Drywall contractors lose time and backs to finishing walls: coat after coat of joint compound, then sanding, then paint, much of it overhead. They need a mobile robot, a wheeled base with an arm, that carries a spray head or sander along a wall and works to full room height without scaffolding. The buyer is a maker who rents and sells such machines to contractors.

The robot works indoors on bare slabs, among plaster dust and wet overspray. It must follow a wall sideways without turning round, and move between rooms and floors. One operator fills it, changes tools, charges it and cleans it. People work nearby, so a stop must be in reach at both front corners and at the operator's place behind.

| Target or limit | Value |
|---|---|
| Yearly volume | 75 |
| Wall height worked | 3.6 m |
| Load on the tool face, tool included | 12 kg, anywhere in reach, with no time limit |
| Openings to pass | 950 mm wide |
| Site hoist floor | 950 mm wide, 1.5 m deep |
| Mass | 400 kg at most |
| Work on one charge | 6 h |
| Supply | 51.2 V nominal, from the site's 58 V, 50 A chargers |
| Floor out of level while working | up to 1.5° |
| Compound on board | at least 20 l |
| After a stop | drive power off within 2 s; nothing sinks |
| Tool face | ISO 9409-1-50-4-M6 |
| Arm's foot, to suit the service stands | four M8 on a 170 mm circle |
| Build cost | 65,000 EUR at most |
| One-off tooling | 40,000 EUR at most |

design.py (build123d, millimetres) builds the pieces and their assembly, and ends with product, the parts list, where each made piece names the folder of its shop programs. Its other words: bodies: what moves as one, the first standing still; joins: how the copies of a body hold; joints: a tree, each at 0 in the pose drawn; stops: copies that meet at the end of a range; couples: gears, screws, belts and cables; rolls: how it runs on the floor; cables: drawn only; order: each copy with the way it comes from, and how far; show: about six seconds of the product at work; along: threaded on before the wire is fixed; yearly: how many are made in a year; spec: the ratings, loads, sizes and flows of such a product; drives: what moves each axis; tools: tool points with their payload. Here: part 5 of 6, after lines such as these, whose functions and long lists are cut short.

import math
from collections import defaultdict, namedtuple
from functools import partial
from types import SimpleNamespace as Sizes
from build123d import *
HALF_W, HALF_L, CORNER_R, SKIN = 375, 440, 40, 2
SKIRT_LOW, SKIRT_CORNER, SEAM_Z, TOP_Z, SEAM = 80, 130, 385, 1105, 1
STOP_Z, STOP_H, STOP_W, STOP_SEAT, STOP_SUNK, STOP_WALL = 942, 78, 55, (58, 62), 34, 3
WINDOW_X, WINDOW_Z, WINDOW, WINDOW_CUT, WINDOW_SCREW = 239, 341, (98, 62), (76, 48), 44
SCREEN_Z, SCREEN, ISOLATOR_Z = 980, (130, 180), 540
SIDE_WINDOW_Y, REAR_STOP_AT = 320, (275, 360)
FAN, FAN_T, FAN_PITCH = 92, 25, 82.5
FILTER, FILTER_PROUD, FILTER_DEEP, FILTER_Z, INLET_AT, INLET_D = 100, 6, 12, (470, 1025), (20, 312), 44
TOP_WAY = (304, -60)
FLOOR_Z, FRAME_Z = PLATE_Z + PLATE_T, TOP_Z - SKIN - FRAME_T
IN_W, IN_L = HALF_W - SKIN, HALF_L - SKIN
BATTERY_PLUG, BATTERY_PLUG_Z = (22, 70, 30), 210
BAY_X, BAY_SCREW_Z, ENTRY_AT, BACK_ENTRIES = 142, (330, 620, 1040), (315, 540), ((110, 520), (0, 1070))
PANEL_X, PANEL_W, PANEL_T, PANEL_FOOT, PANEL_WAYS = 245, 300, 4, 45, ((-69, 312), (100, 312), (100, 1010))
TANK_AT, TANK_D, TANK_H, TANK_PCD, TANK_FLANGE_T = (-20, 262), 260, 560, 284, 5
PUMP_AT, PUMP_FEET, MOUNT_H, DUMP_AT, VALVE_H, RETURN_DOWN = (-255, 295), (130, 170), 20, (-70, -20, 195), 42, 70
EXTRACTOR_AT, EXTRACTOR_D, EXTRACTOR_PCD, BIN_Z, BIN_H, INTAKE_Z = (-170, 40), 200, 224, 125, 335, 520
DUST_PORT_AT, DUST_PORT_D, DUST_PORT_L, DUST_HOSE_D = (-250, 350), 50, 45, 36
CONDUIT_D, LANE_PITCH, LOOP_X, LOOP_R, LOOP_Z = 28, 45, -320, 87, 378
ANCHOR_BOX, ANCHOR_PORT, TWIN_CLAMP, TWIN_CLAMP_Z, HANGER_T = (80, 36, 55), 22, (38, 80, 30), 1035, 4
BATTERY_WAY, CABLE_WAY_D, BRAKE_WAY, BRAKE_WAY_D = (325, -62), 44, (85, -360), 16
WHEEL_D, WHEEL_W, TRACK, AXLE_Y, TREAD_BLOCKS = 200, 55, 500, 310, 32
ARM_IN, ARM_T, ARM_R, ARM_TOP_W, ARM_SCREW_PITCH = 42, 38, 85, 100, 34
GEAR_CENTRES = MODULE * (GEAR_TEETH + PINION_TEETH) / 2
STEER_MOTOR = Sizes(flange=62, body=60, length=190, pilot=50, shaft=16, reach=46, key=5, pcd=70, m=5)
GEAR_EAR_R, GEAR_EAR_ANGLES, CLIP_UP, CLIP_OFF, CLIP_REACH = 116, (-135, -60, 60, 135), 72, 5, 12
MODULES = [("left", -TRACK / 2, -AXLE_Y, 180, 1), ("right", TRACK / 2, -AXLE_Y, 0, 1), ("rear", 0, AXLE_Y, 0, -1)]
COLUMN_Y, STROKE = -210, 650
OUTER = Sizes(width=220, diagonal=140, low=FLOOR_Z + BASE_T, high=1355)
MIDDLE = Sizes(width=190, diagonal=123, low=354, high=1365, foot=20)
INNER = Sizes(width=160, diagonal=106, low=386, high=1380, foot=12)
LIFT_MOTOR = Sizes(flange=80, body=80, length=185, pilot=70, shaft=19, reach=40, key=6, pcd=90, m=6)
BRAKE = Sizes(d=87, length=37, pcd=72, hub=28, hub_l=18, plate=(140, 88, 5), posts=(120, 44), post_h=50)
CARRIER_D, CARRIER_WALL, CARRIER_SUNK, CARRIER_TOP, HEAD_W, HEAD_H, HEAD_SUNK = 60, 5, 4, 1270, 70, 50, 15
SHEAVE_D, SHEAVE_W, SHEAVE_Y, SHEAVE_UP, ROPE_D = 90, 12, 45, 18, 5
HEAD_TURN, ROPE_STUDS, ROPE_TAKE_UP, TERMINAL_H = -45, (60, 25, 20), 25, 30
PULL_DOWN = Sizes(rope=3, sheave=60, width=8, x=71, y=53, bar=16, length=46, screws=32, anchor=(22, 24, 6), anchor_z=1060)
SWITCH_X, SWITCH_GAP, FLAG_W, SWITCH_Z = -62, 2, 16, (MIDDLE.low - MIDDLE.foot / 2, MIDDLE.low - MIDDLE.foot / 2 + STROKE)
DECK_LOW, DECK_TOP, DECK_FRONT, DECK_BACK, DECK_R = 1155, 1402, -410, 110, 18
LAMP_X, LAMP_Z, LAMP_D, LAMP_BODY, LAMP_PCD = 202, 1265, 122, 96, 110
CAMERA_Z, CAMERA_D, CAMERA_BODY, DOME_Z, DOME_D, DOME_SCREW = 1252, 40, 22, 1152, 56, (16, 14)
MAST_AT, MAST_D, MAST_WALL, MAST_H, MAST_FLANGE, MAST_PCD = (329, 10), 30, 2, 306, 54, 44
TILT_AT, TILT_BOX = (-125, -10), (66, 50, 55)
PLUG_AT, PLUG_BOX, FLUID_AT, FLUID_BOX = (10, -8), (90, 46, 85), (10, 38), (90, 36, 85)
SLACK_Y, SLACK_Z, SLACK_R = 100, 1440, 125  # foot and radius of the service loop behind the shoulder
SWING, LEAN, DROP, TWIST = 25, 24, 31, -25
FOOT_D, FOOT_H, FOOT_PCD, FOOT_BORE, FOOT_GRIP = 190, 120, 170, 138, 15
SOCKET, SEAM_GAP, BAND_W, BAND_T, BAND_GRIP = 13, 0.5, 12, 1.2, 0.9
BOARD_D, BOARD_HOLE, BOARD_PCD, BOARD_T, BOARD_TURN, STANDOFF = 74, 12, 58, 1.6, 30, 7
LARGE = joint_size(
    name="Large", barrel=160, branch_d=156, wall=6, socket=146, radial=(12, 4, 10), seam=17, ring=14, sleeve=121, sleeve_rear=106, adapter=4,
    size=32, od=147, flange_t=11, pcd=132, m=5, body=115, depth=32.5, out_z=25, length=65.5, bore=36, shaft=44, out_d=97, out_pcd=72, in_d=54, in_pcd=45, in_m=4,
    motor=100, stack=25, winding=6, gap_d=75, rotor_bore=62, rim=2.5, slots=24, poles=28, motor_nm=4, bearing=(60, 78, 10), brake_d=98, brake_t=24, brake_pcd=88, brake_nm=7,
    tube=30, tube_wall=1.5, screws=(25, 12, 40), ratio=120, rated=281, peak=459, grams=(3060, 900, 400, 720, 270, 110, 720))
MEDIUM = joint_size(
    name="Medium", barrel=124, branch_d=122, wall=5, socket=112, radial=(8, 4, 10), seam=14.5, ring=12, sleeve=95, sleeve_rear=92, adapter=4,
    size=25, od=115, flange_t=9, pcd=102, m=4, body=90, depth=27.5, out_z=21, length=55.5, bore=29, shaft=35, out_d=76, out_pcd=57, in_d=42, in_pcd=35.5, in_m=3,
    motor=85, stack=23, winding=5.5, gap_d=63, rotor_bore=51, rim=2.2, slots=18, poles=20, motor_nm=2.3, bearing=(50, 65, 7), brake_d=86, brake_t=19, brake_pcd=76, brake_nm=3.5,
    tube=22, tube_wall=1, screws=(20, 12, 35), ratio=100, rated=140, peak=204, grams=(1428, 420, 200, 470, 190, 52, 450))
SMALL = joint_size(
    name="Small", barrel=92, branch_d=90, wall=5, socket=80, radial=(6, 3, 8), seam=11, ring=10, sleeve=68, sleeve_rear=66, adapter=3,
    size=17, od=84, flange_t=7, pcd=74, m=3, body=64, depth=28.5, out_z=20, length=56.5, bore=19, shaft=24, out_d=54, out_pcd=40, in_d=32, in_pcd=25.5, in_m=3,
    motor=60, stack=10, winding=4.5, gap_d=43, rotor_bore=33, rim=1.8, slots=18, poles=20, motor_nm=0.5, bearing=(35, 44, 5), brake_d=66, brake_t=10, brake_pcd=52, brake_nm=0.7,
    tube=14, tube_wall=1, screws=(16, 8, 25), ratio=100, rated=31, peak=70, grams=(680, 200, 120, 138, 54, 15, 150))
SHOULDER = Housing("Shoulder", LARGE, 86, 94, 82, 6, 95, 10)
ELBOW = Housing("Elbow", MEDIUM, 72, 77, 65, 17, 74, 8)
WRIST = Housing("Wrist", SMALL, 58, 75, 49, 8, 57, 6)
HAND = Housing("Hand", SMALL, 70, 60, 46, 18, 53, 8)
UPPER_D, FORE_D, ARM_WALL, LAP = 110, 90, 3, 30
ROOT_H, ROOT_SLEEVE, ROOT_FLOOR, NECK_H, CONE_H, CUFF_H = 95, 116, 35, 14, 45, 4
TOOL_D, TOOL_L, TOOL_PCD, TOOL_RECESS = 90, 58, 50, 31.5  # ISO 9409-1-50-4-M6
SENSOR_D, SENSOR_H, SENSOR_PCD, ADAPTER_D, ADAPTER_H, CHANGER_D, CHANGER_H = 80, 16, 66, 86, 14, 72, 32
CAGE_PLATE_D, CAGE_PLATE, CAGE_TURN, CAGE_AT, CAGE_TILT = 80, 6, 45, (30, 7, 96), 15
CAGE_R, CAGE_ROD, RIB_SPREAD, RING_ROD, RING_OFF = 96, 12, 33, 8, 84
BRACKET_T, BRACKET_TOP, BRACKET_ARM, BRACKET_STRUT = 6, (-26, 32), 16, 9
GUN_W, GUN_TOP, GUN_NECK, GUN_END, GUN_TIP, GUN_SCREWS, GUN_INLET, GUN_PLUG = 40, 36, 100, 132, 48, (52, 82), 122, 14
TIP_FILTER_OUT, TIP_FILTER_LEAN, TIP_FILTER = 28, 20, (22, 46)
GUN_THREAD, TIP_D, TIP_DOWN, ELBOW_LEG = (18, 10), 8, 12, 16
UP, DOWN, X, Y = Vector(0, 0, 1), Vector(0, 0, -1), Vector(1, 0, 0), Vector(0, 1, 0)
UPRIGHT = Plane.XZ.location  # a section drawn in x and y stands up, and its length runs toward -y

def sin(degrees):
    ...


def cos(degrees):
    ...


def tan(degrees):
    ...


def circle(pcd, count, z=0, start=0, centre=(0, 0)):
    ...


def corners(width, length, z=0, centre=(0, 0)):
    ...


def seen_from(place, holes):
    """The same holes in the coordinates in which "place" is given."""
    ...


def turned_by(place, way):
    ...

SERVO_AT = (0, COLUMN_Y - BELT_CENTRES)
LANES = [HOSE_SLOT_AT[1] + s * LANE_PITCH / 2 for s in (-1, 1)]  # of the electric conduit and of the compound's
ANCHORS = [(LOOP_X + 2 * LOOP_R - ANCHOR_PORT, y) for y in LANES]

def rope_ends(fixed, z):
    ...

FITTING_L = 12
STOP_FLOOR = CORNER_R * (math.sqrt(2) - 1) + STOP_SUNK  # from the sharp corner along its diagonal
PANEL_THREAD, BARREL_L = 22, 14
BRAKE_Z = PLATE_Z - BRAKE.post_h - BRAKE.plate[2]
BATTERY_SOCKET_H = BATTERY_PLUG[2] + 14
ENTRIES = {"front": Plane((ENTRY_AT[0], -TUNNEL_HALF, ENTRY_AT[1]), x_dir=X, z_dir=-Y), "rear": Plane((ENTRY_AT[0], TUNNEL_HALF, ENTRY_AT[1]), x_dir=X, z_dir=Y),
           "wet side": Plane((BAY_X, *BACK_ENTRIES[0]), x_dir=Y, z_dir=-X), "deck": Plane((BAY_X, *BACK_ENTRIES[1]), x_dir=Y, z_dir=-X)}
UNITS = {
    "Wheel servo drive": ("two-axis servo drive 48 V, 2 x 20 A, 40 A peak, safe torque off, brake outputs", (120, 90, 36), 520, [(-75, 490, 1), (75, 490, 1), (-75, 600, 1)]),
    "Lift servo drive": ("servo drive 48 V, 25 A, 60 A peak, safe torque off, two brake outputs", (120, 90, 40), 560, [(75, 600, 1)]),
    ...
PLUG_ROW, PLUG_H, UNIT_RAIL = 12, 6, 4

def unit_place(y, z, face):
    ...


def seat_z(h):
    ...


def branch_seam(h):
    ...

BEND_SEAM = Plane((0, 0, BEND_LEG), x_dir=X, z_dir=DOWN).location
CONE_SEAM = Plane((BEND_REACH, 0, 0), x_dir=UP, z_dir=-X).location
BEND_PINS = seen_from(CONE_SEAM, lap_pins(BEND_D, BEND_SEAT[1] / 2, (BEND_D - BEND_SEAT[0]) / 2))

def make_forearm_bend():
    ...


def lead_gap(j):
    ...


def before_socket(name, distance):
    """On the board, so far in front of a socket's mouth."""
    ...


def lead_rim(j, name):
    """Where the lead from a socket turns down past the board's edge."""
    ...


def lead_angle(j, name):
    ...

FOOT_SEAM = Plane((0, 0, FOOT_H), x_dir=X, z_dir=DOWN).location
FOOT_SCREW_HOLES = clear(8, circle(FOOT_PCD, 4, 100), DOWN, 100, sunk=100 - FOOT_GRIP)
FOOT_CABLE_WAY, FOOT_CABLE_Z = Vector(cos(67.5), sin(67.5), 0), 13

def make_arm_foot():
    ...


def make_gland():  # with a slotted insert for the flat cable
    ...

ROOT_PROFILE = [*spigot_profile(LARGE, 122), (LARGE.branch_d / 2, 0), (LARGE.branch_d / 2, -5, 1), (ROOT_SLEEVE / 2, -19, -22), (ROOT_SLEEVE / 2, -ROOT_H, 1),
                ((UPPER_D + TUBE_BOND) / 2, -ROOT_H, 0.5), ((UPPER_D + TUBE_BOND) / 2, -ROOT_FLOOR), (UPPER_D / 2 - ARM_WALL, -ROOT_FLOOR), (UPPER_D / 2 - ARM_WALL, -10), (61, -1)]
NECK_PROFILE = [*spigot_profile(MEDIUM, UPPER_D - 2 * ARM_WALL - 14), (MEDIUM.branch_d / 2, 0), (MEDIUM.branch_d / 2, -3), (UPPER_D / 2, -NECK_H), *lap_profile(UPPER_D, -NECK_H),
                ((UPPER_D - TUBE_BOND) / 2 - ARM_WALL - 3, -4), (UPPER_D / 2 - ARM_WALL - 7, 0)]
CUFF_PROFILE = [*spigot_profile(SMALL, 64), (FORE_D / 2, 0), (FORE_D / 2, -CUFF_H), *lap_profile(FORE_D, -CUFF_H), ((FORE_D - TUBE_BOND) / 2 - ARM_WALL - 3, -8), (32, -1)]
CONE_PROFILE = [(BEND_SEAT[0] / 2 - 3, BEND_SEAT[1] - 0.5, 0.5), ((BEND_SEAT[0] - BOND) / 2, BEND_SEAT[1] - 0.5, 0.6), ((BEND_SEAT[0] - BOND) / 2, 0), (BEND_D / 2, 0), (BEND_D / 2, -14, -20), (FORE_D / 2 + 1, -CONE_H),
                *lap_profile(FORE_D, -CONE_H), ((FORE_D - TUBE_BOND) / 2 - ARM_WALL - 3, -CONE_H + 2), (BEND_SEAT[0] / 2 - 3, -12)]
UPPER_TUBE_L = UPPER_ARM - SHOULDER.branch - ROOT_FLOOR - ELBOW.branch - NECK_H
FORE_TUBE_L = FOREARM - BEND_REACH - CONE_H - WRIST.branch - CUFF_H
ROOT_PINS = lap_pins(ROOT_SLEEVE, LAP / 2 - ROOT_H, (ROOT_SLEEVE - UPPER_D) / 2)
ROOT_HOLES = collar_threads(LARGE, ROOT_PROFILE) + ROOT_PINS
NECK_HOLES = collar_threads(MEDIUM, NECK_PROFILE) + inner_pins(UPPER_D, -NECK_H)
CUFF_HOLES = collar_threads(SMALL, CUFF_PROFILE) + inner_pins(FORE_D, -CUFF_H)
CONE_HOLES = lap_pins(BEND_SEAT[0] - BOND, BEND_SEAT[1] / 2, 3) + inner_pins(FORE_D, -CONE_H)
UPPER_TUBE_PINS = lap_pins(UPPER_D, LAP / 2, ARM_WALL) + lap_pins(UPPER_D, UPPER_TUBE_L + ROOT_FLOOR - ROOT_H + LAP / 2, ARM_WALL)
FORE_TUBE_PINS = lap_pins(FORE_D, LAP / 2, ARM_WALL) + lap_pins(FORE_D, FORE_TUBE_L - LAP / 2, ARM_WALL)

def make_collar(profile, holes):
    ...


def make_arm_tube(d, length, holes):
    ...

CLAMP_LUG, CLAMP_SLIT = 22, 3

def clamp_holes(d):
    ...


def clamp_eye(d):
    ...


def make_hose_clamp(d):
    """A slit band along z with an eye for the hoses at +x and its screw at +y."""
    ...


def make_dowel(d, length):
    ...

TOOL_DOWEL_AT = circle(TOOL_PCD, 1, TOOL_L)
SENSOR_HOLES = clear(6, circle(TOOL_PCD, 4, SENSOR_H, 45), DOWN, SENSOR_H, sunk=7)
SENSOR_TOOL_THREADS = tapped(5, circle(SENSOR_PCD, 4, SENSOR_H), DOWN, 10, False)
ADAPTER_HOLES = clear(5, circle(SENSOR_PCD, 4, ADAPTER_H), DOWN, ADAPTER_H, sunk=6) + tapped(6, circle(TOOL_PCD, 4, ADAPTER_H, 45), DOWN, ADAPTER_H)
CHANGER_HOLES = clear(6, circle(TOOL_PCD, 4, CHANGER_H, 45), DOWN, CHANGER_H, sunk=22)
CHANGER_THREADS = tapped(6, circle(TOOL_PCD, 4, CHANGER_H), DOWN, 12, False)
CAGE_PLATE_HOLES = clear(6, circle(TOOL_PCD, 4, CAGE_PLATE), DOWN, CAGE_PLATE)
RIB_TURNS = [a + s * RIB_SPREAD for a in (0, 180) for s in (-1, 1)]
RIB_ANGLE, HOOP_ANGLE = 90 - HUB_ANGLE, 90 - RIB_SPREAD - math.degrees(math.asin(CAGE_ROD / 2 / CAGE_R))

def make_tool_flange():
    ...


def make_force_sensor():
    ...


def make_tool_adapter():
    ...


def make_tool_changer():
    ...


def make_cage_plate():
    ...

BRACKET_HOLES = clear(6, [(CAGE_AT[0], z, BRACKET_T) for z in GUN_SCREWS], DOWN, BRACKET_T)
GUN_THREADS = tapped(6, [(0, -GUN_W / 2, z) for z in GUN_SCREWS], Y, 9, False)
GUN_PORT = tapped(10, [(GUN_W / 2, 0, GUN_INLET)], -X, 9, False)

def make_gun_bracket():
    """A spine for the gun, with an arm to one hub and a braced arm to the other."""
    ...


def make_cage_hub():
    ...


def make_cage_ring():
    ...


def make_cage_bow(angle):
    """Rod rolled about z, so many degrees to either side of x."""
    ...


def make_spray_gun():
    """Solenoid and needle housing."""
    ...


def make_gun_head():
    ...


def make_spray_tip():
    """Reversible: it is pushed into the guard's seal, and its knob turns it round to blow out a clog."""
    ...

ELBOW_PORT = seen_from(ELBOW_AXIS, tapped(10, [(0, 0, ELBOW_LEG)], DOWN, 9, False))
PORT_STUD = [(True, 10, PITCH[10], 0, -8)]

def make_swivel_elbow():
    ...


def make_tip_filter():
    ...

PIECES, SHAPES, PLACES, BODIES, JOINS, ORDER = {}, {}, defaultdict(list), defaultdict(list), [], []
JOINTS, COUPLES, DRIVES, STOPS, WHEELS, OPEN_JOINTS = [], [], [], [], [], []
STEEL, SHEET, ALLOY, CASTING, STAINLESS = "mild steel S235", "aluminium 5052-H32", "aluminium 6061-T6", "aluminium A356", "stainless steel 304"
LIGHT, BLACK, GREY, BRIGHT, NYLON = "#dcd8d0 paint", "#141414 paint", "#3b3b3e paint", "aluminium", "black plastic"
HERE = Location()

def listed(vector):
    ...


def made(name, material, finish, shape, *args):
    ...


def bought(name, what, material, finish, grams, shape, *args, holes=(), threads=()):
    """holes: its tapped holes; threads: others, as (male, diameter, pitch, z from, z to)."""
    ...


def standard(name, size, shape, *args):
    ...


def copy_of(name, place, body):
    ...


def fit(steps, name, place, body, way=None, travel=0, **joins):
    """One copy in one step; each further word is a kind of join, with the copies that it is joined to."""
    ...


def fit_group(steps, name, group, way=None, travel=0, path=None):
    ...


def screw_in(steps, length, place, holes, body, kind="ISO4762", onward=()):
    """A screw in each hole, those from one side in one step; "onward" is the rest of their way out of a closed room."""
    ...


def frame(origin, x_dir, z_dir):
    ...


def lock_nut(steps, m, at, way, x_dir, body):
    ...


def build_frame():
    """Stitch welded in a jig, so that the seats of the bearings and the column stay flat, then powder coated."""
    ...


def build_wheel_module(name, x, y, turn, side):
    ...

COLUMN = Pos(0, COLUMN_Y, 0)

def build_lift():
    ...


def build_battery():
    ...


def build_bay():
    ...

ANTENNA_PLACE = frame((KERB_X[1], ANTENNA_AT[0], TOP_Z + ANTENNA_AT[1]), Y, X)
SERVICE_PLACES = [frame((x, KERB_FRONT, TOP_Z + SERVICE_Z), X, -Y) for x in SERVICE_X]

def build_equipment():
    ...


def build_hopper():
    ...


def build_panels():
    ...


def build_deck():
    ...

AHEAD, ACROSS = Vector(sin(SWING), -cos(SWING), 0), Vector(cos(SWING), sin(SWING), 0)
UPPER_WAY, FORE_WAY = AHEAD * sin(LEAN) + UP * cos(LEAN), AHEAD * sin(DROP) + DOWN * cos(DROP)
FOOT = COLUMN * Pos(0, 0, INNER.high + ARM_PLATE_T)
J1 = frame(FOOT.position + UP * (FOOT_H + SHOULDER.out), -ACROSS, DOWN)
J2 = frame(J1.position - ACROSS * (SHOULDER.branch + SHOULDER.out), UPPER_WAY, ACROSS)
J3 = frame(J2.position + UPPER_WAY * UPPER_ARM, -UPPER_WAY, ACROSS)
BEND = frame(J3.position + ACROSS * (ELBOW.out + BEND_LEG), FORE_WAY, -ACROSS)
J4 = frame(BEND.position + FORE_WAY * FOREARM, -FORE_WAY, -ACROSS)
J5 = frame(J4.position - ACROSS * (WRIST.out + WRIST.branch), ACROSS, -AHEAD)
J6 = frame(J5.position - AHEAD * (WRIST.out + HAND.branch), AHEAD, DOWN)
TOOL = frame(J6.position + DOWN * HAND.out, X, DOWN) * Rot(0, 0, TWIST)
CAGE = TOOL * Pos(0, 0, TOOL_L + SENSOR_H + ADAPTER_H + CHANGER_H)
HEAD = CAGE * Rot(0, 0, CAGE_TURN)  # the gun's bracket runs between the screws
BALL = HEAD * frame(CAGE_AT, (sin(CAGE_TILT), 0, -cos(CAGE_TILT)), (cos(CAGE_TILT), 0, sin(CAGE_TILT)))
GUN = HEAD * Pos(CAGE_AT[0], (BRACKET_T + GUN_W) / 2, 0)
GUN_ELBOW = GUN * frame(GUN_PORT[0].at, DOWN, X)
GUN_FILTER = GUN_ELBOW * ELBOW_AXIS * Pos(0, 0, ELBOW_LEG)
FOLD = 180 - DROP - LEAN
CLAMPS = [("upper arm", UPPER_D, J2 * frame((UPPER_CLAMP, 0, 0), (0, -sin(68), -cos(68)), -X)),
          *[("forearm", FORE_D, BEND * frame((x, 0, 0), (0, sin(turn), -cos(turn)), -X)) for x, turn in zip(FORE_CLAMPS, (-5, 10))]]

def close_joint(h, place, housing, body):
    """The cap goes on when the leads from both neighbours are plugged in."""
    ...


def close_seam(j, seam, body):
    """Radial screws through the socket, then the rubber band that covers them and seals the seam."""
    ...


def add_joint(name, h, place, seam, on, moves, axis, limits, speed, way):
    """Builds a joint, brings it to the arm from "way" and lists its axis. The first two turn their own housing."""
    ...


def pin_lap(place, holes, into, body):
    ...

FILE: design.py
def fit_clamp(body, d, place, tube, way):
    fit(ORDER, made(f"{body.capitalize()} clamp", "PA12", NYLON, make_hose_clamp, d), place, body, way, 400, clamp=tube)
    screw_in(ORDER, 30, place, clamp_holes(d), body)
    hole = seen_from(place, clamp_holes(d))[0]
    lock_nut(ORDER, 5, hole.at + hole.along * CLAMP_LUG, hole.along, turned_by(place, UP), body)


def build_arm():
    full = (-360, 360)  # the bare arm's range; with hoses fitted the controller keeps the base and wrist within 180 degrees
    fit(ORDER, made("Arm foot", ALLOY, BRIGHT, make_arm_foot), FOOT, "deck", UP, 20)
    screw_in(ORDER, 30, FOOT, FOOT_SCREW_HOLES, "deck")
    fit(ORDER, standard("Cable gland", "GLAND M16", make_gland), FOOT * frame(FOOT_CABLE_WAY * (FOOT_D / 2) + UP * FOOT_CABLE_Z, UP.cross(FOOT_CABLE_WAY), FOOT_CABLE_WAY), "deck", FOOT_CABLE_WAY, 12)
    add_joint("J1", SHOULDER, J1, FOOT * FOOT_SEAM, "deck", "shoulder", UP, full, 120, UP)
    close_seam(LARGE, FOOT * FOOT_SEAM, "deck")
    add_joint("J2", SHOULDER, J2, J1 * branch_seam(SHOULDER), "shoulder", "upper arm", ACROSS, full, 120, -ACROSS)
    close_seam(LARGE, J1 * branch_seam(SHOULDER), "shoulder")
    seam = J2 * branch_seam(SHOULDER)
    root = fit(ORDER, made("Root collar", ALLOY, BRIGHT, make_collar, ROOT_PROFILE, ROOT_HOLES), seam, "upper arm", UPPER_WAY, 20)
    close_seam(LARGE, seam, "upper arm")
    place = seam * Pos(0, 0, -ROOT_FLOOR - UPPER_TUBE_L)
    tube = fit(ORDER, made("Upper arm tube", ALLOY, BRIGHT, make_arm_tube, UPPER_D, UPPER_TUBE_L, UPPER_TUBE_PINS), place, "upper arm", UPPER_WAY, 70, glue=root)
    pin_lap(seam, ROOT_PINS, root, "upper arm")
    fit_clamp(*CLAMPS[0], tube, UPPER_WAY)
    seam = J3 * branch_seam(ELBOW)
    fit(ORDER, made("Neck collar", ALLOY, BRIGHT, make_collar, NECK_PROFILE, NECK_HOLES), seam, "upper arm", UPPER_WAY, 40, glue=tube)
    pin_lap(place, UPPER_TUBE_PINS[:2], tube, "upper arm")
    add_joint("J3", ELBOW, J3, BEND * BEND_SEAM, "upper arm", "forearm", ACROSS, (-160 - FOLD, 160 - FOLD), 180, UPPER_WAY)
    close_seam(MEDIUM, seam, "upper arm")
    bend = fit(ORDER, made("Forearm bend", CASTING, GREY, make_forearm_bend), BEND, "forearm", ACROSS, 30)
    close_seam(MEDIUM, BEND * BEND_SEAM, "forearm")
    seam = BEND * CONE_SEAM
    cone = fit(ORDER, made("Forearm cone", ALLOY, BRIGHT, make_collar, CONE_PROFILE, CONE_HOLES), seam, "forearm", FORE_WAY, 30, glue=bend)
    pin_lap(BEND, BEND_PINS, bend, "forearm")
    place = seam * Pos(0, 0, -CONE_H - FORE_TUBE_L)
    tube = fit(ORDER, made("Forearm tube", ALLOY, BRIGHT, make_arm_tube, FORE_D, FORE_TUBE_L, FORE_TUBE_PINS), place, "forearm", FORE_WAY, 40, glue=cone)
    pin_lap(place, FORE_TUBE_PINS[2:], tube, "forearm")
    for clamp in CLAMPS[1:]:
        fit_clamp(*clamp, tube, FORE_WAY)
    seam = J4 * branch_seam(WRIST)
    fit(ORDER, made("Wrist cuff", ALLOY, BRIGHT, make_collar, CUFF_PROFILE, CUFF_HOLES), seam, "forearm", FORE_WAY, 40, glue=tube)
    pin_lap(place, FORE_TUBE_PINS[:2], tube, "forearm")
    add_joint("J4", WRIST, J4, J5 * branch_seam(WRIST), "forearm", "wrist 1", ACROSS, full, 180, FORE_WAY)
    close_seam(SMALL, seam, "forearm")
    add_joint("J5", WRIST, J5, J6 * branch_seam(HAND), "wrist 1", "wrist 2", AHEAD, full, 180, -ACROSS)
    close_seam(SMALL, J5 * branch_seam(WRIST), "wrist 1")
    add_joint("J6", HAND, J6, TOOL, "wrist 2", "tool", DOWN, full, 180, -AHEAD)
    close_seam(SMALL, J6 * branch_seam(HAND), "wrist 2")
    for joint in OPEN_JOINTS:
        close_joint(*joint)


def build_tool():
    flange = fit(ORDER, made("Tool flange", ALLOY, BRIGHT, make_tool_flange), TOOL, "tool", DOWN, 30)
    close_seam(SMALL, TOOL, "tool")
    fit(ORDER, standard("Dowel 6x12", "ISO2338 6x12", make_dowel, 6, 12), TOOL * Pos(TOOL_DOWEL_AT[0] - UP * 8), "tool", DOWN, 15, press=flange)
    place = TOOL * Pos(0, 0, TOOL_L)
    fit(ORDER, bought("Force sensor", "six-axis force sensor 500 N, 30 N m, 12 to 60 V 2 W, CANopen with terminator", "aluminium", BLACK, 240, make_force_sensor, holes=SENSOR_TOOL_THREADS), place, "tool", DOWN, 15)
    screw_in(ORDER, 20, place, SENSOR_HOLES, "tool")
    place *= Pos(0, 0, SENSOR_H)
    fit(ORDER, made("Tool adapter", ALLOY, BRIGHT, make_tool_adapter), place, "tool", DOWN, 15)
    screw_in(ORDER, 16, place, [h for h in ADAPTER_HOLES if h.sunk], "tool")
    place *= Pos(0, 0, ADAPTER_H)
    fit(ORDER, bought("Tool changer", "manual tool changer ISO 9409-1-50-4-M6, 16 kg, with contacts", "aluminium", BLACK, 330, make_tool_changer, holes=CHANGER_THREADS), place, "tool", DOWN, 15)
    screw_in(ORDER, 20, place, CHANGER_HOLES, "tool")
    steps, bracket = [], HEAD * Pos(0, BRACKET_T / 2, 0) * UPRIGHT  # TIG welded in a jig, the hubs on its two pins
    plate = fit(steps, made("Cage plate", SHEET, BRIGHT, make_cage_plate), CAGE, "tool")
    spine = fit(steps, made("Gun bracket", SHEET, BRIGHT, make_gun_bracket), bracket, "tool", DOWN, 20, weld=plate)
    hubs = [fit(steps, made("Cage hub", ALLOY, BRIGHT, make_cage_hub), end, "tool", turned_by(end, UP), 20, weld=spine) for end in (BALL, BALL * Rot(180, 0, 0))]
    ribs = []
    for turn in RIB_TURNS:
        place = BALL * Rot(0, 0, turn) * Rot(90, 0, 0)
        ribs.append(copy_of(made("Cage rib", ALLOY, BRIGHT, make_cage_bow, RIB_ANGLE), place, "tool"))
        steps.append({"put": ribs[-1:], "path": [listed(turned_by(place, X) * 2), listed(turned_by(HEAD, Y) * math.copysign(60, turned_by(place, X).dot(turned_by(HEAD, Y))))]})
        JOINS.extend([ribs[-1], hub, "weld"] for hub in hubs)
    for turn, pair in ((90, ribs[1:3]), (-90, ribs[::3])):
        place = BALL * Rot(0, 0, turn)
        fit(steps, made("Cage hoop", ALLOY, BRIGHT, make_cage_bow, HOOP_ANGLE), place, "tool", turned_by(place, X), 30, weld=pair)
    fit(steps, made("Cage ring", ALLOY, BRIGHT, make_cage_ring), BALL * Pos(0, 0, RING_OFF), "tool", turned_by(BALL, UP), 40, weld=ribs)
    fit_group(ORDER, "cage", steps, DOWN, 20)
    screw_in(ORDER, 16, CAGE, CAGE_PLATE_HOLES, "tool")
    steps, (d, length) = [], GUN_THREAD
    fit(steps, bought("Spray gun", "automatic airless spray gun 250 bar, normally closed solenoid valve 24 V 12 W", "stainless steel", GREY, 560, make_spray_gun,
                      holes=GUN_THREADS, threads=[(False, d, 1.5, GUN_NECK, GUN_NECK - length)]), GUN, "tool")
    head = fit(steps, bought("Spray gun head", "fluid head 250 bar with seat and tip guard, for the airless gun", "stainless steel", "steel", 380, make_gun_head,
                             holes=GUN_PORT, threads=[(True, d, 1.5, GUN_NECK, GUN_NECK - length)]), GUN, "tool", DOWN, 15)
    fit(steps, bought("Spray tip", "reversible airless tip 0.031 in, 50 degree fan", "stainless steel", NYLON, 12, make_spray_tip), GUN * frame((0, 0, GUN_END + TIP_DOWN), X, Y), "tool", turned_by(GUN, Y), 25, press=head)
    fit_group(ORDER, "spray gun", steps, DOWN, 190)
    screw_in(ORDER, 12, bracket, BRACKET_HOLES, "tool")
    elbow = copy_of(bought("Swivel elbow", "swivel elbow 250 bar", "stainless steel", "steel", 65, make_swivel_elbow, holes=ELBOW_PORT, threads=PORT_STUD), GUN_ELBOW, "tool")
    ORDER.append({"put": [elbow], "path": [listed(turned_by(HEAD, way)) for way in (X * 9, Y * 120)]})
    fit(ORDER, bought("Tip filter", "in-line tip filter 250 bar, 30 mesh", "stainless steel", GREY, 85, make_tip_filter, threads=PORT_STUD), GUN_FILTER, "tool", turned_by(GUN_FILTER, UP), 80)


# At worst (lift up, hopper full, 12 kg reached out to the left rear) a wheel lifts on 4 degrees; the machine then rocks 3 degrees
# onto a skid, and overturns only beyond 11. The tilt sensor bars the lift on more than 2, and with the lift raised the safety
# controller holds the wheels to 0.2 m/s and 0.3 m/s2.
build_frame()
for wheel_module in MODULES:
    build_wheel_module(*wheel_module)
build_lift()
build_bay()
build_equipment()
build_battery()
build_panels()
build_hopper()
build_deck()
build_arm()
build_tool()


# ================================================================ cables and hoses
# Rails
#   48 V standing: battery (51.2 V, 150 A) > socket > main fuse 125 A > isolator; 35 mm2 cores. It feeds the contactors and, through 15 A, the converter.
#   Charging:      the site's 58 V 50 A charger > charge inlet > 63 A > the main fuse; 10 mm2. The inlet's pilot contact keeps the contactors open.
#   48 V drives:   two contactors in series > fuse block: lift drive 60 A on two 10 mm2 cores, wheel drives 3 x 40 A and pump 30 A on two of 6 mm2 each,
#                  arm controller 15 A and extractor 15 A on 2 x 1.5 mm2.
#   Return:        the fuse block's minus bar > battery. The converter and the charge inlet have a core of their own to that bar.
#   24 V, 20 A:    converter > 2 x 2.5 mm2 > control fuse block: computer, safety controller and deck, about 290 W in all. The computer passes it on to the
#                  screen, fan and level sensor, the safety controller to the obstacle sensors, contactor coils and servo drives.
#   12 V, 5 V, 3.3 V: made from 48 V on each joint driver board, for its gate drivers, encoder reader and controller.
# Loads
#   Wheel motor and steering motor of one module, with their brakes and encoders: one two-axis servo drive, a hybrid cable each.
#   Lift motor, brake and encoder: lift servo drive, hybrid cable. Screw brake: its second brake output. Both limit switches: its inputs.
#   Each servo drive: a lead from the safety controller, with 24 V, both channels of safe torque off and the call to ramp down; speed and position come back on it.
#   The safety controller reports to the computer, and takes its reset from there. The battery's protection board: the socket's data contacts > computer.
#   Pump and extractor: a control lead each. Dump valve: the pump's driver, which shuts it only to spray; open, it primes and lets off the pressure.
#   Arm joints: arm controller > conduit box > first conduit > deck connector > foot > a flat cable (2 x 1.5 mm2 and CAN, 9 x 3) from board to board
#   through the cable tubes. Its plugs (XT30, 10.2 x 5.2, and JST GH) pass the 12 mm bores one behind the other; the foot's end is pinned after the gland.
#   Each joint's motor, brake and encoder reader: a lead with a keyed plug on that joint's board. Force sensor: the end of the flat cable.
#   The brake's socket (PicoBlade, 125 V) takes no CAN plug.
#   A board gives 15 A a phase and 30 A at peak. A shoulder motor (0.21 N m/A) takes 14 A for the rated torque and 23 A for the peak, the elbow's (0.15 N m/A) 12 and 17.
#   Lamps, camera, lidars, tilt sensor and safety edge: their 24 V, Ethernet and safety pair join the first conduit at the conduit box.
#   Antenna and both service sockets: their own leads to the computer, through the top cover.
#   Spray valve: arm controller's valve output > deck connector > the thin line along the arm.
#   Three stop buttons (two channels each), eight obstacle sensors (two on each face) and the deck's safety edge: safety controller. It lets the drives
#   ramp down (stop category 1, within 1 s) and then drops both contactors, so that all drives, the pump and the extractor lose power, all brakes and the
#   spray valve close and the dump valve opens. The deck comes down its last 150 mm at 10 mm/s, and only while no sensor sees anyone beside the cabinet.
#   Compound: hopper > cock > suction hose > pump > conduit elbow > second conduit > gun filter > hose along the arm > tip filter > spray gun; pump > dump valve > hopper.
#   Dust: port > hose > extractor.
# The cables in the cabinet are tied in bundles to the posts and the plate, and the hoses are clipped or screwed on; ties and fittings are left out
CABLES, TAKEN = [], defaultdict(int)
BEND_RADIUS, CORE_D, FEED_D, HYBRID_D, SIGNAL_D, FLAT_D, LEAD_D, HOSE_D = 3.1, 12, 7, 7, 4, 3, 2, 14
CORE_10, CORE_6 = 7, 6  # outside diameters of single cores of so many mm2
OUTER_AISLE, INNER_AISLE, LOW_RUN, FRONT_RUN, END_RUN = 352, 152, 490, -338, 368
RED = "#b02018 plastic"


def stations(way):
    """(body, point) for each point of a way, in which a name changes the body and a Location the coordinates."""
    body, place, found = "base", HERE, []
    for item in way:
        if isinstance(item, str):
            body = item
        elif isinstance(item, Location):
            place = item
        else:
            found.append((body, (place * Pos(item)).position))
    return found


def lay(d, *way, finish="black rubber", radius=0):
    """A cable along straight runs with round corners."""
    stops = stations(way)
    ways = [(b - a).normalized() for (_, a), (_, b) in zip(stops, stops[1:])]
    through = [(*stops[0], ways[0])]
    for (body, p), before, after in zip(stops[1:], ways, ways[1:]):
        cut = (radius or BEND_RADIUS * d) * tan(before.get_angle(after) / 2)
        through += [(body, p - before * cut, before), (body, p + after * cut, after)]
    through.append((*stops[-1], ways[-1]))
    kept = [through[0]] + [b for a, b in zip(through, through[1:]) if (b[1] - a[1]).dot(b[2]) > 0.2]
    CABLES.append({"d": d, "finish": finish, "through": [[body, listed(p), listed(way)] for body, p, way in kept]})


def hang(d, *way, finish="black rubber"):
    """A hose that curves freely through its points."""
    stops = stations(way)
    legs = [b - a for (_, a), (_, b) in zip(stops, stops[1:])]
    ways = [legs[0], *(a / a.length ** 2 + b / b.length ** 2 for a, b in zip(legs, legs[1:])), legs[-1]]
    CABLES.append({"d": d, "finish": finish, "through": [[body, listed(p), listed(way.normalized())] for (body, p), way in zip(stops, ways)]})


def plug(name, along, copy=0, line=0):
    """From a plug in a unit's row, or in the line above or below its middle, straight out to the aisle on its side of the plate."""
    _, (length, width, height), _, spots = UNITS[name]
    p = (unit_place(*spots[copy]) * Pos(along * 0.3 * length, (PLUG_ROW - width) / 2 + line * SIGNAL_D, height + PLUG_H)).position
    return [p, Vector(OUTER_AISLE if spots[copy][2] > 0 else INNER_AISLE, p.Y, p.Z)]


def into(name, along, copy=0):
    return plug(name, along, copy)[::-1]


def free_spot(hole, core=0, spread=1):
    """Cables lie side by side round the rim of a grommet, and two thick cores in its middle."""
    if core:
        return Vector(0, core * (CORE_D + 1) / 2)
    TAKEN[hole] += 1
    return circle(spread * (CABLE_WAY_D - 11.5), round(14 * spread))[TAKEN[hole] - 1]


def inward(way, core=0):
    """From the outer aisle through a grommet in the plate to the inner one."""
    y, z, _ = Vector(PANEL_WAYS[way]) + free_spot(way, core)
    return [(OUTER_AISLE, y, z), (INNER_AISLE, y, z)]


def outward(way):
    return inward(way)[::-1]


def enter(entry, y, core=0):
    """From so far along the cabinet through the bay's front or rear wall to the outer aisle."""
    p = ENTRIES[entry].from_local_coords(free_spot(entry, core))
    inside = math.copysign(1, p.Y)
    return [(p.X, y, p.Z), (p.X, p.Y - inside * 30, p.Z), (OUTER_AISLE, p.Y - inside * 80, p.Z)]


def leave(entry, x):
    """From the inner aisle through the bay's back wall."""
    p = ENTRIES[entry].from_local_coords(free_spot(entry, spread=0.6))
    return [(INNER_AISLE, p.Y, p.Z), (x, p.Y, p.Z)]


def wire_supply():
    x, socket, switch = BATTERY_WAY[0], BATTERY_PLUG_Z + BATTERY_SOCKET_H / 2, IN_L - 60
    fuse, minus = plug("Main fuse", 1.1)[0], inward(0, -1)
    _, y, z = minus[1]
    lay(CORE_D, (x, fuse.Y, socket), (x, fuse.Y, fuse.Z), fuse, finish=RED)
    lay(CORE_D, (x, y, socket), (x, y, z), minus[1], *into("Fuse block", -1))
    lay(CORE_D, (20, switch, ISOLATOR_Z), (20, 290, ISOLATOR_Z), *enter("rear", 290, -1), *into("Main fuse", -1), finish=RED)
    lay(CORE_D, (-20, switch, ISOLATOR_Z), (-20, 325, ISOLATOR_Z), *enter("rear", 325, 1), *into("Contactor", 1), finish=RED)
    lay(CORE_D, *plug("Contactor", -1), *into("Contactor", -1, 1), finish=RED)
    lay(CORE_D, *plug("Contactor", 1, 1), *inward(0, 1), *into("Fuse block", 1), finish=RED)
    back, (y, z), fuse = HALF_W - BARREL_L, INLET_AT, plug("Charge fuse", 1)[0]
    lay(CORE_10, (back, y - 8, z), (x, y - 8, z), (x, fuse.Y, fuse.Z), fuse, finish=RED)
    lay(CORE_10, *plug("Charge fuse", -1), *into("Main fuse", -0.5), finish=RED)
    minus = inward(1)
    lay(CORE_10, (back, y + 8, z), (x, y + 8, z), (x, *minus[0][1:]), minus[1], *into("Fuse block", -0.85))
    lay(SIGNAL_D, (back, y, z + 10), (x + 12, y, z + 10), (x + 12, y, 600), *into("Safety controller", 1.25))
    lay(SIGNAL_D, *plug("Contactor", 0.4), *into("Converter fuse", 1), finish=RED)
    lay(SIGNAL_D, *plug("Converter fuse", -1), *into("Converter", -1), finish=RED)
    lay(SIGNAL_D, *plug("Converter", 0), *inward(1), *into("Fuse block", 0.85))
    lay(FEED_D, *plug("Control fuse block", 0.5), *into("Arm controller", 0.5))
    lay(FEED_D + 1, *plug("Converter", 1), *inward(2), *into("Control fuse block", 1))
    drives = [("Wheel servo drive", k, CORE_6) for k in range(3)] + [("Lift servo drive", 0, CORE_10)]
    for k, (name, copy, d) in enumerate(drives):
        for pole, finish in enumerate((RED, "black rubber")):
            lay(d, *plug("Fuse block", 0.7 - 0.24 * k - 0.12 * pole), *outward(1), *into(name, 1.2 - 0.25 * pole, copy), finish=finish)
        lay(SIGNAL_D, *plug("Computer", 0.2 * k - 1), *into(name, 0.5, copy))
        lay(SIGNAL_D, *plug("Safety controller", 0.2 * k - 0.4, line=-1), *into(name, 0.25, copy))
    lay(SIGNAL_D, *plug("Safety controller", 0.4, line=1), *into("Computer", 0.9))
    data = (x + 10, BATTERY_WAY[1] + 12)
    lay(SIGNAL_D, (*data, socket), (*data, 700), (OUTER_AISLE, data[1], 750), *into("Computer", -0.7))
    lay(FEED_D, *plug("Fuse block", -0.28), *into("Arm controller", 0))
    lay(SIGNAL_D, *plug("Computer", 0.2), *inward(2), *into("Arm controller", 1))
    for k, name in enumerate(("Computer", "Safety controller")):
        lay(SIGNAL_D, *plug("Control fuse block", -k), *outward(2), *into(name, 1))
        lay(SIGNAL_D, *plug("Safety controller", 0.8 - 0.2 * k), *into("Contactor", 0, k))
    (x, y), motor, duct = PUMP_AT, FLOOR_Z + MOUNT_H + 190, EXTRACTOR_AT[0] + EXTRACTOR_D / 2 + 30
    for pole, finish in enumerate((RED, "black rubber")):
        lay(CORE_6, *plug("Fuse block", -0.42 - 0.12 * pole), *leave("wet side", 100), (-90, 180 - 8 * pole, 520), (-135, y + 50 + 8 * pole, 540), (x, y + 50 + 8 * pole, 540), (x, y + 50 + 8 * pole, motor), finish=finish)
    lay(FEED_D, *plug("Fuse block", -0.68), *leave("wet side", 100), (20, EXTRACTOR_AT[1], 570), (duct, EXTRACTOR_AT[1], 570))
    lay(SIGNAL_D, *plug("Computer", -0.2), *inward(2), *leave("wet side", 100), (-105, 190, 535), (x, 190, 535), (x, y - 70, 535), (x, y - 70, motor + 10))
    lay(SIGNAL_D, *plug("Computer", 0), *inward(2), *leave("wet side", 100), (20, EXTRACTOR_AT[1], 590), (duct, EXTRACTOR_AT[1], 590))
    coil = Vector(x, y, FLOOR_Z + MOUNT_H) + Vector(DUMP_AT) + Y * 60
    lay(SIGNAL_D, coil + UP * 17, coil + UP * 45, (x, coil.Y - 10, coil.Z + 45), (x, coil.Y - 10, motor))
    lay(SIGNAL_D, *plug("Computer", 0.4), (OUTER_AISLE, 30, FILTER_Z[1] - 90), (OUTER_AISLE, 30, FILTER_Z[1] - FAN / 2))
    low = SCREEN_Z - SCREEN[1] / 2 + 0.5
    lay(SIGNAL_D, (55, IN_L - 10, low), (55, IN_L - 10, 850), (85, END_RUN, 850), (ENTRY_AT[0], END_RUN, 850), *enter("rear", END_RUN), *into("Computer", 0.6))
    lay(SIGNAL_D, (TANK_AT[0] + TANK_D / 2, TANK_AT[1], 700), (ENTRY_AT[0], TANK_AT[1], 700), *enter("rear", TANK_AT[1]), *into("Computer", 0.8))  # level sensor
    for k, place in enumerate((ANTENNA_PLACE, *SERVICE_PLACES)):
        end, way = (place * Pos(0, 0, -FITTING_L)).position, Vector(*TOP_WAY) + circle(14, 3)[k]
        lay(SIGNAL_D, end, (end.X if k else way.X, way.Y if k else end.Y, end.Z), (way.X, way.Y, end.Z), (way.X, way.Y, 1010), (OUTER_AISLE - 15, way.Y, 960), *into("Computer", -1.1 - 0.07 * k))

def wire_chassis():
    for k, (name, x, y, turn, side) in enumerate(MODULES):
        z, gap, over = LOW_RUN + 10 * k - 100 * (y > 0), ARM_IN - CLIP_OFF, WHEEL_D + 10.5
        entry, run = "rear" if y > 0 else "front", FRONT_RUN if name == "left" else y
        lay(HYBRID_D, f"{name} fork", Pos(x, y, 0) * Rot(0, 0, turn), (gap, 0, WHEEL_D / 2 + 55), (gap, 0, over), (-9, 0, over), "base", HERE,
            *[(x, y, z - 50)] * (name == "left"), (x, run, z), *enter(entry, run), *into("Wheel servo drive", -1, k))
        top = Vector(x + STEER_MOTOR.body / 2 + 8, y + side * GEAR_CENTRES, FLOOR_Z + STEER_MOTOR.length - 15)
        run = {"left": FRONT_RUN, "right": -280, "rear": 240}[name]
        lay(HYBRID_D, top, top + UP * 35, *[(top.X, run, top.Z + 35)] * (y < 0), *enter(entry, run), *into("Wheel servo drive", -0.4, k))
    top = Vector(LIFT_MOTOR.body / 2 + 8, SERVO_AT[1], FLOOR_Z + LIFT_MOTOR.length - 15)
    lay(HYBRID_D, top, (top.X, top.Y, LOW_RUN - 12), (top.X + 40, FRONT_RUN - 8, LOW_RUN), *enter("front", FRONT_RUN), *into("Lift servo drive", -1))
    x, z = BRAKE_WAY[0], BRAKE_Z - BRAKE.length + 10
    lay(SIGNAL_D, (BRAKE.d / 2, COLUMN_Y, z), (x, COLUMN_Y, z), (*BRAKE_WAY, z), (*BRAKE_WAY, LOW_RUN + 20), *enter("front", BRAKE_WAY[1]), *into("Lift servo drive", -0.7))
    for k, z in enumerate(SWITCH_Z):
        x, y = OUTER.width / 2 + 36, COLUMN_Y + SWITCH_X
        lay(SIGNAL_D, (x, y, z), (x + 20, y, z), (x + 20, y, ENTRY_AT[1] + 20 * k), *enter("front", y), *into("Lift servo drive", -0.3 * k))
    inputs = iter(0.45 - 0.15 * k for k in range(12))
    for p in corners(2 * WINDOW_X, 2 * (HALF_L - 30), WINDOW_Z) + corners(2 * (HALF_W - 30), 2 * SIDE_WINDOW_Y, WINDOW_Z):
        y, in_side = math.copysign(END_RUN - 10 * (abs(p.X) > WINDOW_X), p.Y), abs(p.X) > WINDOW_X
        x = p.X - math.copysign(20, p.X) * in_side
        turns = [(x, p.Y, p.Z)] * in_side + [(x, y, p.Z)] + ([] if x > 0 else [(x, y, ENTRY_AT[1])] if y < 0 else [(ENTRY_AT[0], y, p.Z)])
        lay(SIGNAL_D, p, *turns, *enter("rear" if y > 0 else "front", y), *into("Safety controller", next(inputs)))
    for side, body in ((1, "right door"), (-1, "left door")):
        back = (STOP_FLOOR + STOP_WALL + 44) / math.sqrt(2)
        x, y = side * (HALF_W - back), back - HALF_L
        lay(SIGNAL_D, body, (x, y, STOP_Z), (x - side * 20, y + 20, STOP_Z), (side * 165, -420, STOP_Z), (side * 165, -420, 800), "base", (side * 150, -380, 700), (side * 150, FRONT_RUN, 780 + 5 * side),
            (ENTRY_AT[0], FRONT_RUN, 780 + 5 * side), *enter("front", FRONT_RUN), *into("Safety controller", next(inputs)))
    lay(SIGNAL_D, (*REAR_STOP_AT, TOP_Z - SKIN - 44), (*REAR_STOP_AT, 700), *enter("rear", REAR_STOP_AT[1]), *into("Safety controller", next(inputs)))
    lay(SIGNAL_D, *plug("Arm controller", -1), *outward(2), *into("Safety controller", next(inputs)))  # the safety edge's pair, and the arm's stop


def reeve_lift():
    """Two ropes hoist the top stage and a third draws it down, so that it follows the screw both ways and no rope goes slack."""
    top = CARRIER_TOP + SHEAVE_UP + SHEAVE_D / 2
    for fixed, hung in zip(rope_ends(True, OUTER.low + ROPE_TAKE_UP + TERMINAL_H), rope_ends(False, INNER.low + TERMINAL_H)):
        lay(ROPE_D, COLUMN, fixed, "middle stage", (fixed.X, fixed.Y, top), (hung.X, hung.Y, top), "deck", hung, finish="steel", radius=SHEAVE_D / 2)
    r, y, stop = PULL_DOWN.sheave / 2, PULL_DOWN.y, PULL_DOWN.anchor_z + PULL_DOWN.anchor[1] / 2
    low = MIDDLE.low - MIDDLE.foot - PULL_DOWN.bar / 2 - r
    lay(PULL_DOWN.rope, COLUMN, (PULL_DOWN.x + r, y, stop), "middle stage", (PULL_DOWN.x + r, y, low), (PULL_DOWN.x - r, y, low), "deck", (PULL_DOWN.x - r, y, INNER.low - INNER.foot - TERMINAL_H), finish="steel", radius=r)
    lay(PULL_DOWN.anchor[2] - 0.2, COLUMN, (PULL_DOWN.x + r, y, stop), (PULL_DOWN.x + r, y, stop + 12), finish="copper")  # its swaged stop


def wire_deck():
    x, y = PLUG_AT
    under = lambda k, z: [(x + 12 * cos(k * 360 / 7), y + 12 * sin(k * 360 / 7), height) for height in (DECK_TOP, z)]
    for k, side in ((0, 1), (4, -1)):
        lay(SIGNAL_D, "deck", *under(k, LAMP_Z), (side * LAMP_X, y, LAMP_Z), (side * LAMP_X, DECK_FRONT + 60, LAMP_Z))
    lay(SIGNAL_D, "deck", *under(6, CAMERA_Z), (150, -40, CAMERA_Z), (150, FRONT_RUN, CAMERA_Z), (0, FRONT_RUN, CAMERA_Z), (0, DECK_FRONT - SKIN + 45, CAMERA_Z))
    lay(SIGNAL_D, "deck", *under(5, 1200), (-150, -40, 1200), (-150, -375, 1200), (-70, -375, 1200), (-50, -375, 1118), (0, -375, DOME_Z - 12), (0, DECK_FRONT - SKIN, DOME_Z - 12), finish=RED)
    lay(SIGNAL_D, "deck", *under(3, 1340), (*TILT_AT, 1340), (*TILT_AT, DECK_TOP))
    lay(SIGNAL_D, "deck", *under(1, 1190), (*MAST_AT, 1190), (*MAST_AT, DECK_TOP + MAST_H))
    lay(SIGNAL_D, "deck", *under(2, 1220), (x, DECK_BACK - 5, 1220), (x, DECK_BACK - 5, DECK_LOW + 10))
    # Each conduit hangs plumb from the deck's twin clamp, touching nothing, in a loop that rises half as far as the deck: its weight takes it up.
    side, anchor, sleeve = x - PLUG_BOX[0] / 2, FRAME_Z - ANCHOR_BOX[2], "#2a2422 plastic"
    arcs = ([(-400, LANES[0], 1150), (-436, LANES[0], 1194), (-452, -135, 1256), (-434, -115, 1335), (-377, -80, 1408), (-279, -38, 1460), (-174, -10, 1480), (-88, -4, 1474), (side, -4, 1470)],
            [(-398, LANES[1], 1152), (-419, LANES[1], 1198), (-424, -88, 1268), (-407, -65, 1352), (-362, -36, 1418), (-279, 4, 1458), (-174, 32, 1476), (-88, FLUID_AT[1], 1472), (side, FLUID_AT[1], 1470)])
    for lane, arc in zip(LANES, arcs):
        fixed, low, clamp = LOOP_X + 2 * LOOP_R, LOOP_Z - LOOP_R, TWIN_CLAMP_Z + TWIN_CLAMP[2] / 2
        lay(CONDUIT_D, (fixed, lane, anchor), "middle stage", (fixed, lane, low), (LOOP_X, lane, low), "deck", (LOOP_X, lane, clamp), finish=sleeve, radius=LOOP_R)
        bend = [(LOOP_X - LOOP_R * (1 - cos(a)), lane, clamp + LOOP_R * sin(a)) for a in (0, 1, 28, 55)]
        hang(CONDUIT_D, "deck", *bend, *arc, finish=sleeve)
    for k, along in enumerate((-0.4, -0.7)):
        y, z = LANES[0], BACK_ENTRIES[1][1] - 10 + 20 * k
        lay(FEED_D, *plug("Arm controller", along), *leave("deck", 80), (-250, 0, z), (-250, y, z), (ANCHORS[0][0] - ANCHOR_BOX[0] / 2, y, z))
    outlet, z = Vector(PUMP_AT[0] + 90, PUMP_AT[1] - 50, FLOOR_Z + MOUNT_H + 190), anchor + 4 + HOSE_D / 2
    lay(HOSE_D, outlet, (outlet.X, outlet.Y, 960), (outlet.X, -30, z - 30), (outlet.X, LANES[1] + ANCHOR_BOX[1] / 2, z), finish=sleeve)
    lay(25, (*TANK_AT, TOP_Z - TANK_H - VALVE_H), (*TANK_AT, 400), (outlet.X + 25, outlet.Y, 400), finish="#d8d8c8 plastic")  # suction hose
    drain, z = Vector(*PUMP_AT, FLOOR_Z + MOUNT_H) + Vector(DUMP_AT) + Vector(0, 23, 15), TOP_Z - RETURN_DOWN
    lay(10, drain, (drain.X, drain.Y, z), (-220, TANK_AT[1], z), (TANK_AT[0] - TANK_D / 2 + 10, TANK_AT[1], z), finish="#d8d8c8 plastic")  # return hose
    (x, y), z = EXTRACTOR_AT, FLOOR_Z + INTAKE_Z
    lay(DUST_HOSE_D, (x, y + EXTRACTOR_D / 2 + 20, z), (x, y + EXTRACTOR_D / 2 + 65, z), (*DUST_PORT_AT, z), (*DUST_PORT_AT, TOP_Z - DUST_PORT_L))


def wire_joint(h, place, case):
    """Lays the joint's own leads; gives the ways from the branch to its board and from there out through its cable tube."""
    j, seat = h.joint, place * Pos(0, 0, seat_z(h))
    gap, board = lead_gap(j), Pos(0, 0, j.board_z - BOARD_T) * Rot(180, 0, BOARD_TURN)

    def over(point, height):
        return (board * Pos(point + UP * height)).position

    def at(name, r, z):
        return (r * cos(lead_angle(j, name)), r * sin(lead_angle(j, name)), z)

    def plugged(name, height):
        return [over(lead_rim(j, name), height), over(before_socket(name, 0), height)]

    for name, d, r, z in (("motor", FLAT_D, j.motor / 2 - j.rim, j.wall_z + 3), ("brake", LEAD_D, j.brake_d / 2 - 0.5, j.brake_z + 4), ("encoder", LEAD_D, j.brake_d / 2 - 0.5, j.reader_z + 5)):
        lay(d, case, seat, at(name, r, z), at(name, gap, z), *plugged(name, d + 2))
    return ([case, seat, (gap, 0, -seat_z(h)), *plugged("branch", FLAT_D + 2)],
            [case, seat, over(before_socket("tube", 0), FLAT_D + 2), over(Vector(), FLAT_D + 2)])


def back_through(way):
    return [*way[:2], *way[:1:-1]]


def wire_arm():
    joints = ((SHOULDER, J1, "shoulder"), (SHOULDER, J2, "upper arm"), (ELBOW, J3, "upper arm"), (WRIST, J4, "forearm"), (WRIST, J5, "wrist 1"), (HAND, J6, "wrist 2"))
    branch, tube = zip(*[wire_joint(*joint) for joint in joints])
    inlet, low = FOOT_CABLE_WAY * (FOOT_D / 2 + 40), UP * FOOT_CABLE_Z
    lay(FLAT_D, "deck", (PLUG_AT[0], PLUG_AT[1] - PLUG_BOX[1] / 2, FOOT.position.Z + FOOT_CABLE_Z), (PLUG_AT[0], PLUG_AT[1] - PLUG_BOX[1], FOOT.position.Z + FOOT_CABLE_Z), FOOT, inlet + low, low, *back_through(tube[0]))
    lay(FLAT_D, *back_through(branch[0]), *back_through(tube[1]))
    lay(FLAT_D, *back_through(branch[1]), *branch[2])
    lay(FLAT_D, *tube[2], "forearm", BEND, (0, 0, 0), *branch[3])
    lay(FLAT_D, *tube[3], *branch[4])
    lay(FLAT_D, *tube[4], *branch[5])
    lay(FLAT_D, *tube[5], "tool", TOOL, (0, 0, SOCKET + 6), (6.3, 0, TOOL_L - 3))
    # The hose and the valve line run outside, with slack at the shoulder, the elbow and the wrist.
    upper, high, low = [[place * Pos(clamp_eye(d), 0, 0) * Pos(0, 0, z) for z in (16, -16)] for _, d, place in CLAMPS]
    eye = lambda ends, shift: [(end * Pos(shift, 0, 0)).position for end in ends]
    # Both leave their boxes level, under the shoulder's swing, and rise behind it in a service loop
    loop = lambda foot, head: [(foot + (head - foot) * a / 180, SLACK_Y + SLACK_R * sin(a), SLACK_Z + SLACK_R * (1 - cos(a))) for a in range(0, 181, 45)]
    x, end, port = FLUID_AT[0], PLUG_AT[0] + PLUG_BOX[0] / 2, TIP_FILTER[1]
    hang(HOSE_D, "deck", (x, FLUID_AT[1] + FLUID_BOX[1] / 2, SLACK_Z), *loop(x, x), "upper arm", (-130, -120, 1700), (-200, -180, 1740), (-260, -220, 1795), (-295, -260, 1895), (-265, -310, 1985), (-205, -365, 2050),
         (-140, -400, 2115), (-60, -385, 2160), "forearm", (35, -360, 2150), (115, -390, 2105), *eye(high, 5), (240, -555, 1915), (275, -625, 1795), (290, -685, 1670), (260, -715, 1580), (180, -700, 1515),
         "tool", (85, -625, 1480), (-15, -595, 1490), (-70, -622, 1475), (-87, -672, 1435), (-65, -733, 1410), (-12, -785, 1420),
         HEAD, (42, 117, 15), (73, 93, 8), (94, 63, 12), (104, 35, 30), GUN_FILTER, (0, 0, port + 1), (0, 0, port))
    hang(6, "deck", (end, PLUG_AT[1], SLACK_Z), (end + 5, PLUG_AT[1], SLACK_Z), (end + 35, FLUID_AT[1], SLACK_Z), *loop(end + 20, x + HOSE_D), "upper arm", (-110, -150, 1720), (-175, -240, 1780), *eye(upper, 0), (-145, -385, 2010), (-110, -415, 2105), (-50, -400, 2150),
         "forearm", (35, -370, 2140), (105, -400, 2095), *eye(high, -8), (185, -515, 1925))
    hang(HOSE_D - 2, "forearm", (185, -515, 1925), (230, -565, 1860), *eye(low, 0), (282, -678, 1690), (272, -700, 1600), (175, -718, 1535), "tool", (112, -710, 1494), (72, -704, 1464), GUN, (GUN_PLUG, 0, GUN_TOP - 12), (GUN_PLUG, 0, GUN_TOP - 10))  # the same line, sleeved


wire_supply()
wire_chassis()
reeve_lift()
wire_deck()
wire_arm()


def copies(name):
    piece = SHAPES[name]()
    return [place * piece for place in PLACES[name]]


def arm_pose(*angles):
    """The last angle is that of the spray's fan."""
    return {f"J{k + 1}": angle - (k == 5) * (TWIST + CAGE_TURN) for k, angle in enumerate(angles)}


if __name__ == "__main__":
    assembly = Compound(children=[
        *copies("Shoulder housing"),  # Shoulder housing
        *copies("Elbow housing"),  # Elbow housing
        *copies("Forearm bend"),  # Forearm bend
        *copies("Wrist housing"),  # Wrist housing
        *copies("Hand housing"),  # Hand housing
        *copies("Chassis plate"),  # Chassis plate
        *copies("Battery tunnel"),  # Battery tunnel
        *copies("Socket plate"),  # Socket plate
        *copies("End post"),  # End post
        *copies("Chassis rib"),  # Chassis rib
        *copies("Hinge lug"),  # Hinge lug
        *copies("Side post"),  # Side post
        *copies("Top frame"),  # Top frame
        *copies("Skid foot"),  # Skid foot
        *copies("Skid leg"),  # Skid leg
        *copies("Grommet 16x10"),  # Grommet 16x10
        *copies("Slewing bearing outer"),  # Slewing bearing outer
        *copies("Slewing bearing inner"),  # Slewing bearing inner
        *copies("Gear guard"),  # Gear guard
        *copies("Steering gear"),  # Steering gear
        *copies("Side arm"),  # Side arm
        *copies("Cable clip"),  # Cable clip
        *copies("Steering motor case"),  # Steering motor case
        *copies("Steering motor shaft"),  # Steering motor shaft
        *copies("Steering pinion"),  # Steering pinion
        *copies("End washer"),  # End washer
        *copies("Pinion guard"),  # Pinion guard
        *copies("Wheel drive case"),  # Wheel drive case
        *copies("Wheel drive hub"),  # Wheel drive hub
        *copies("Wheel rim"),  # Wheel rim
        *copies("Tyre"),  # Tyre
        *copies("Middle foot"),  # Middle foot
        *copies("Ball screw"),  # Ball screw
        *copies("Ball nut"),  # Ball nut
        *copies("Grease nipple"),  # Grease nipple
        *copies("Return block"),  # Return block
        *copies("Return sheave"),  # Return sheave
        *copies("Return sheave hub"),  # Return sheave hub
        *copies("Screw guide"),  # Screw guide
        *copies("Carrier tube"),  # Carrier tube
        *copies("Buffer 20"),  # Buffer 20
        *copies("Inner foot"),  # Inner foot
        *copies("Rope terminal"),  # Rope terminal
        *copies("Pull-down terminal"),  # Pull-down terminal
        *copies("Carrier head"),  # Carrier head
        *copies("Sheave"),  # Sheave
        *copies("Sheave hub"),  # Sheave hub
        *copies("Inner tube"),  # Inner tube
        *copies("Guide pad"),  # Guide pad
        *copies("Middle tube"),  # Middle tube
        *copies("Column base"),  # Column base
        *copies("Thrust bearing housing"),  # Thrust bearing housing
        *copies("Thrust bearing inner"),  # Thrust bearing inner
        *copies("Buffer 44"),  # Buffer 44
        *copies("Rope adjuster"),  # Rope adjuster
        *copies("Lock nut"),  # Lock nut
        *copies("Outer tube"),  # Outer tube
        *copies("Rope anchor"),  # Rope anchor
        *copies("Grease plug"),  # Grease plug
        *copies("Outer wiper lip"),  # Outer wiper lip
        *copies("Outer wiper frame"),  # Outer wiper frame
        *copies("Middle wiper lip"),  # Middle wiper lip
        *copies("Middle wiper frame"),  # Middle wiper frame
        *copies("Limit switch"),  # Limit switch
        *copies("Lift motor case"),  # Lift motor case
        *copies("Lift motor shaft"),  # Lift motor shaft
        *copies("Motor pulley"),  # Motor pulley
        *copies("Screw pulley"),  # Screw pulley
        *copies("Lift belt"),  # Lift belt
        *copies("Belt guard"),  # Belt guard
        *copies("Brake post"),  # Brake post
        *copies("Brake plate"),  # Brake plate
        *copies("Screw brake"),  # Screw brake
        *copies("Screw brake disc"),  # Screw brake disc
        *copies("Bay wall"),  # Bay wall
        *copies("Grommet 44x2"),  # Grommet 44x2
        *copies("Electrical plate"),  # Electrical plate
        *copies("Grommet 44x4"),  # Grommet 44x4
        *copies("Wheel servo drive"),  # Wheel servo drive
        *copies("Lift servo drive"),  # Lift servo drive
        *copies("Contactor"),  # Contactor
        *copies("Main fuse"),  # Main fuse
        *copies("Charge fuse"),  # Charge fuse
        *copies("Converter fuse"),  # Converter fuse
        *copies("Converter"),  # Converter
        *copies("Safety controller"),  # Safety controller
        *copies("Computer"),  # Computer
        *copies("Arm controller"),  # Arm controller
        *copies("Fuse block"),  # Fuse block
        *copies("Control fuse block"),  # Control fuse block
        *copies("Grommet 44x10"),  # Grommet 44x10
        *copies("Dust extractor"),  # Dust extractor
        *copies("Dust bin"),  # Dust bin
        *copies("Rubber mount"),  # Rubber mount
        *copies("Pump"),  # Pump
        *copies("Dump valve"),  # Dump valve
        *copies("Top cover"),  # Top cover
        *copies("Right kerb"),  # Right kerb
        *copies("Left kerb"),  # Left kerb
        *copies("Rest bracket"),  # Rest bracket
        *copies("Antenna"),  # Antenna
        *copies("Service socket"),  # Service socket
        *copies("Fitting nut"),  # Fitting nut
        *copies("Stop button"),  # Stop button
        *copies("Stop contacts"),  # Stop contacts
        *copies("Conduit box"),  # Conduit box
        *copies("Conduit elbow"),  # Conduit elbow
        *copies("Hose guide"),  # Hose guide
        *copies("Dust port"),  # Dust port
        *copies("Dust port nut"),  # Dust port nut
        *copies("Battery socket"),  # Battery socket
        *copies("Battery tray"),  # Battery tray
        *copies("Tray end"),  # Tray end
        *copies("Front slide rail"),  # Front slide rail
        *copies("Slide body"),  # Slide body
        *copies("Rear slide rail"),  # Rear slide rail
        *copies("Battery hatch"),  # Battery hatch
        *copies("Battery"),  # Battery
        *copies("Right skirt"),  # Right skirt
        *copies("Obstacle sensor"),  # Obstacle sensor
        *copies("Pump corner"),  # Pump corner
        *copies("Pump hatch"),  # Pump hatch
        *copies("Thumb screw"),  # Thumb screw
        *copies("Left skirt"),  # Left skirt
        *copies("Rear corner"),  # Rear corner
        *copies("Rear strip"),  # Rear strip
        *copies("Operator screen"),  # Operator screen
        *copies("Isolator knob"),  # Isolator knob
        *copies("Isolator"),  # Isolator
        *copies("Hinge stile"),  # Hinge stile
        *copies("Centre strip"),  # Centre strip
        *copies("Side panel"),  # Side panel
        *copies("Charge panel"),  # Charge panel
        *copies("Charge inlet"),  # Charge inlet
        *copies("Charge inlet nut"),  # Charge inlet nut
        *copies("Electrical panel"),  # Electrical panel
        *copies("Air filter"),  # Air filter
        *copies("Fan"),  # Fan
        *copies("Door catch"),  # Door catch
        *copies("Right door"),  # Right door
        *copies("Door strike"),  # Door strike
        *copies("Door pull"),  # Door pull
        *copies("Stop pocket"),  # Stop pocket
        *copies("Hinge frame leaf"),  # Hinge frame leaf
        *copies("Hinge door leaf"),  # Hinge door leaf
        *copies("Left door"),  # Left door
        *copies("Hopper"),  # Hopper
        *copies("Hopper cock"),  # Hopper cock
        *copies("Hopper lid"),  # Hopper lid
        *copies("Arm plate"),  # Arm plate
        *copies("Deck hood"),  # Deck hood
        *copies("Deck front"),  # Deck front
        *copies("Deck back"),  # Deck back
        *copies("Deck rib"),  # Deck rib
        *copies("Conduit hanger"),  # Conduit hanger
        *copies("Conduit tab"),  # Conduit tab
        *copies("Rest pad"),  # Rest pad
        *copies("Mast shelf"),  # Mast shelf
        *copies("Twin clamp"),  # Twin clamp
        *copies("Safety edge"),  # Safety edge
        *copies("Deck strip"),  # Deck strip
        *copies("Floodlight"),  # Floodlight
        *copies("Floodlight lens"),  # Floodlight lens
        *copies("Camera"),  # Camera
        *copies("Camera lens"),  # Camera lens
        *copies("Camera nut"),  # Camera nut
        *copies("Dome lidar"),  # Dome lidar
        *copies("Tilt sensor"),  # Tilt sensor
        *copies("Deck connector"),  # Deck connector
        *copies("Gun filter"),  # Gun filter
        *copies("Mast flange"),  # Mast flange
        *copies("Mast"),  # Mast
        *copies("Mast bush"),  # Mast bush
        *copies("Mast lidar"),  # Mast lidar
        *copies("Arm foot"),  # Arm foot
        *copies("Large motor sleeve"),  # Large motor sleeve
        *copies("Large bearing outer"),  # Large bearing outer
        *copies("Large bearing inner"),  # Large bearing inner
        *copies("Large stator"),  # Large stator
        *copies("Large windings"),  # Large windings
        *copies("Large rotor shaft"),  # Large rotor shaft
        *copies("Large rotor"),  # Large rotor
        *copies("Large reducer case"),  # Large reducer case
        *copies("Large reducer output"),  # Large reducer output
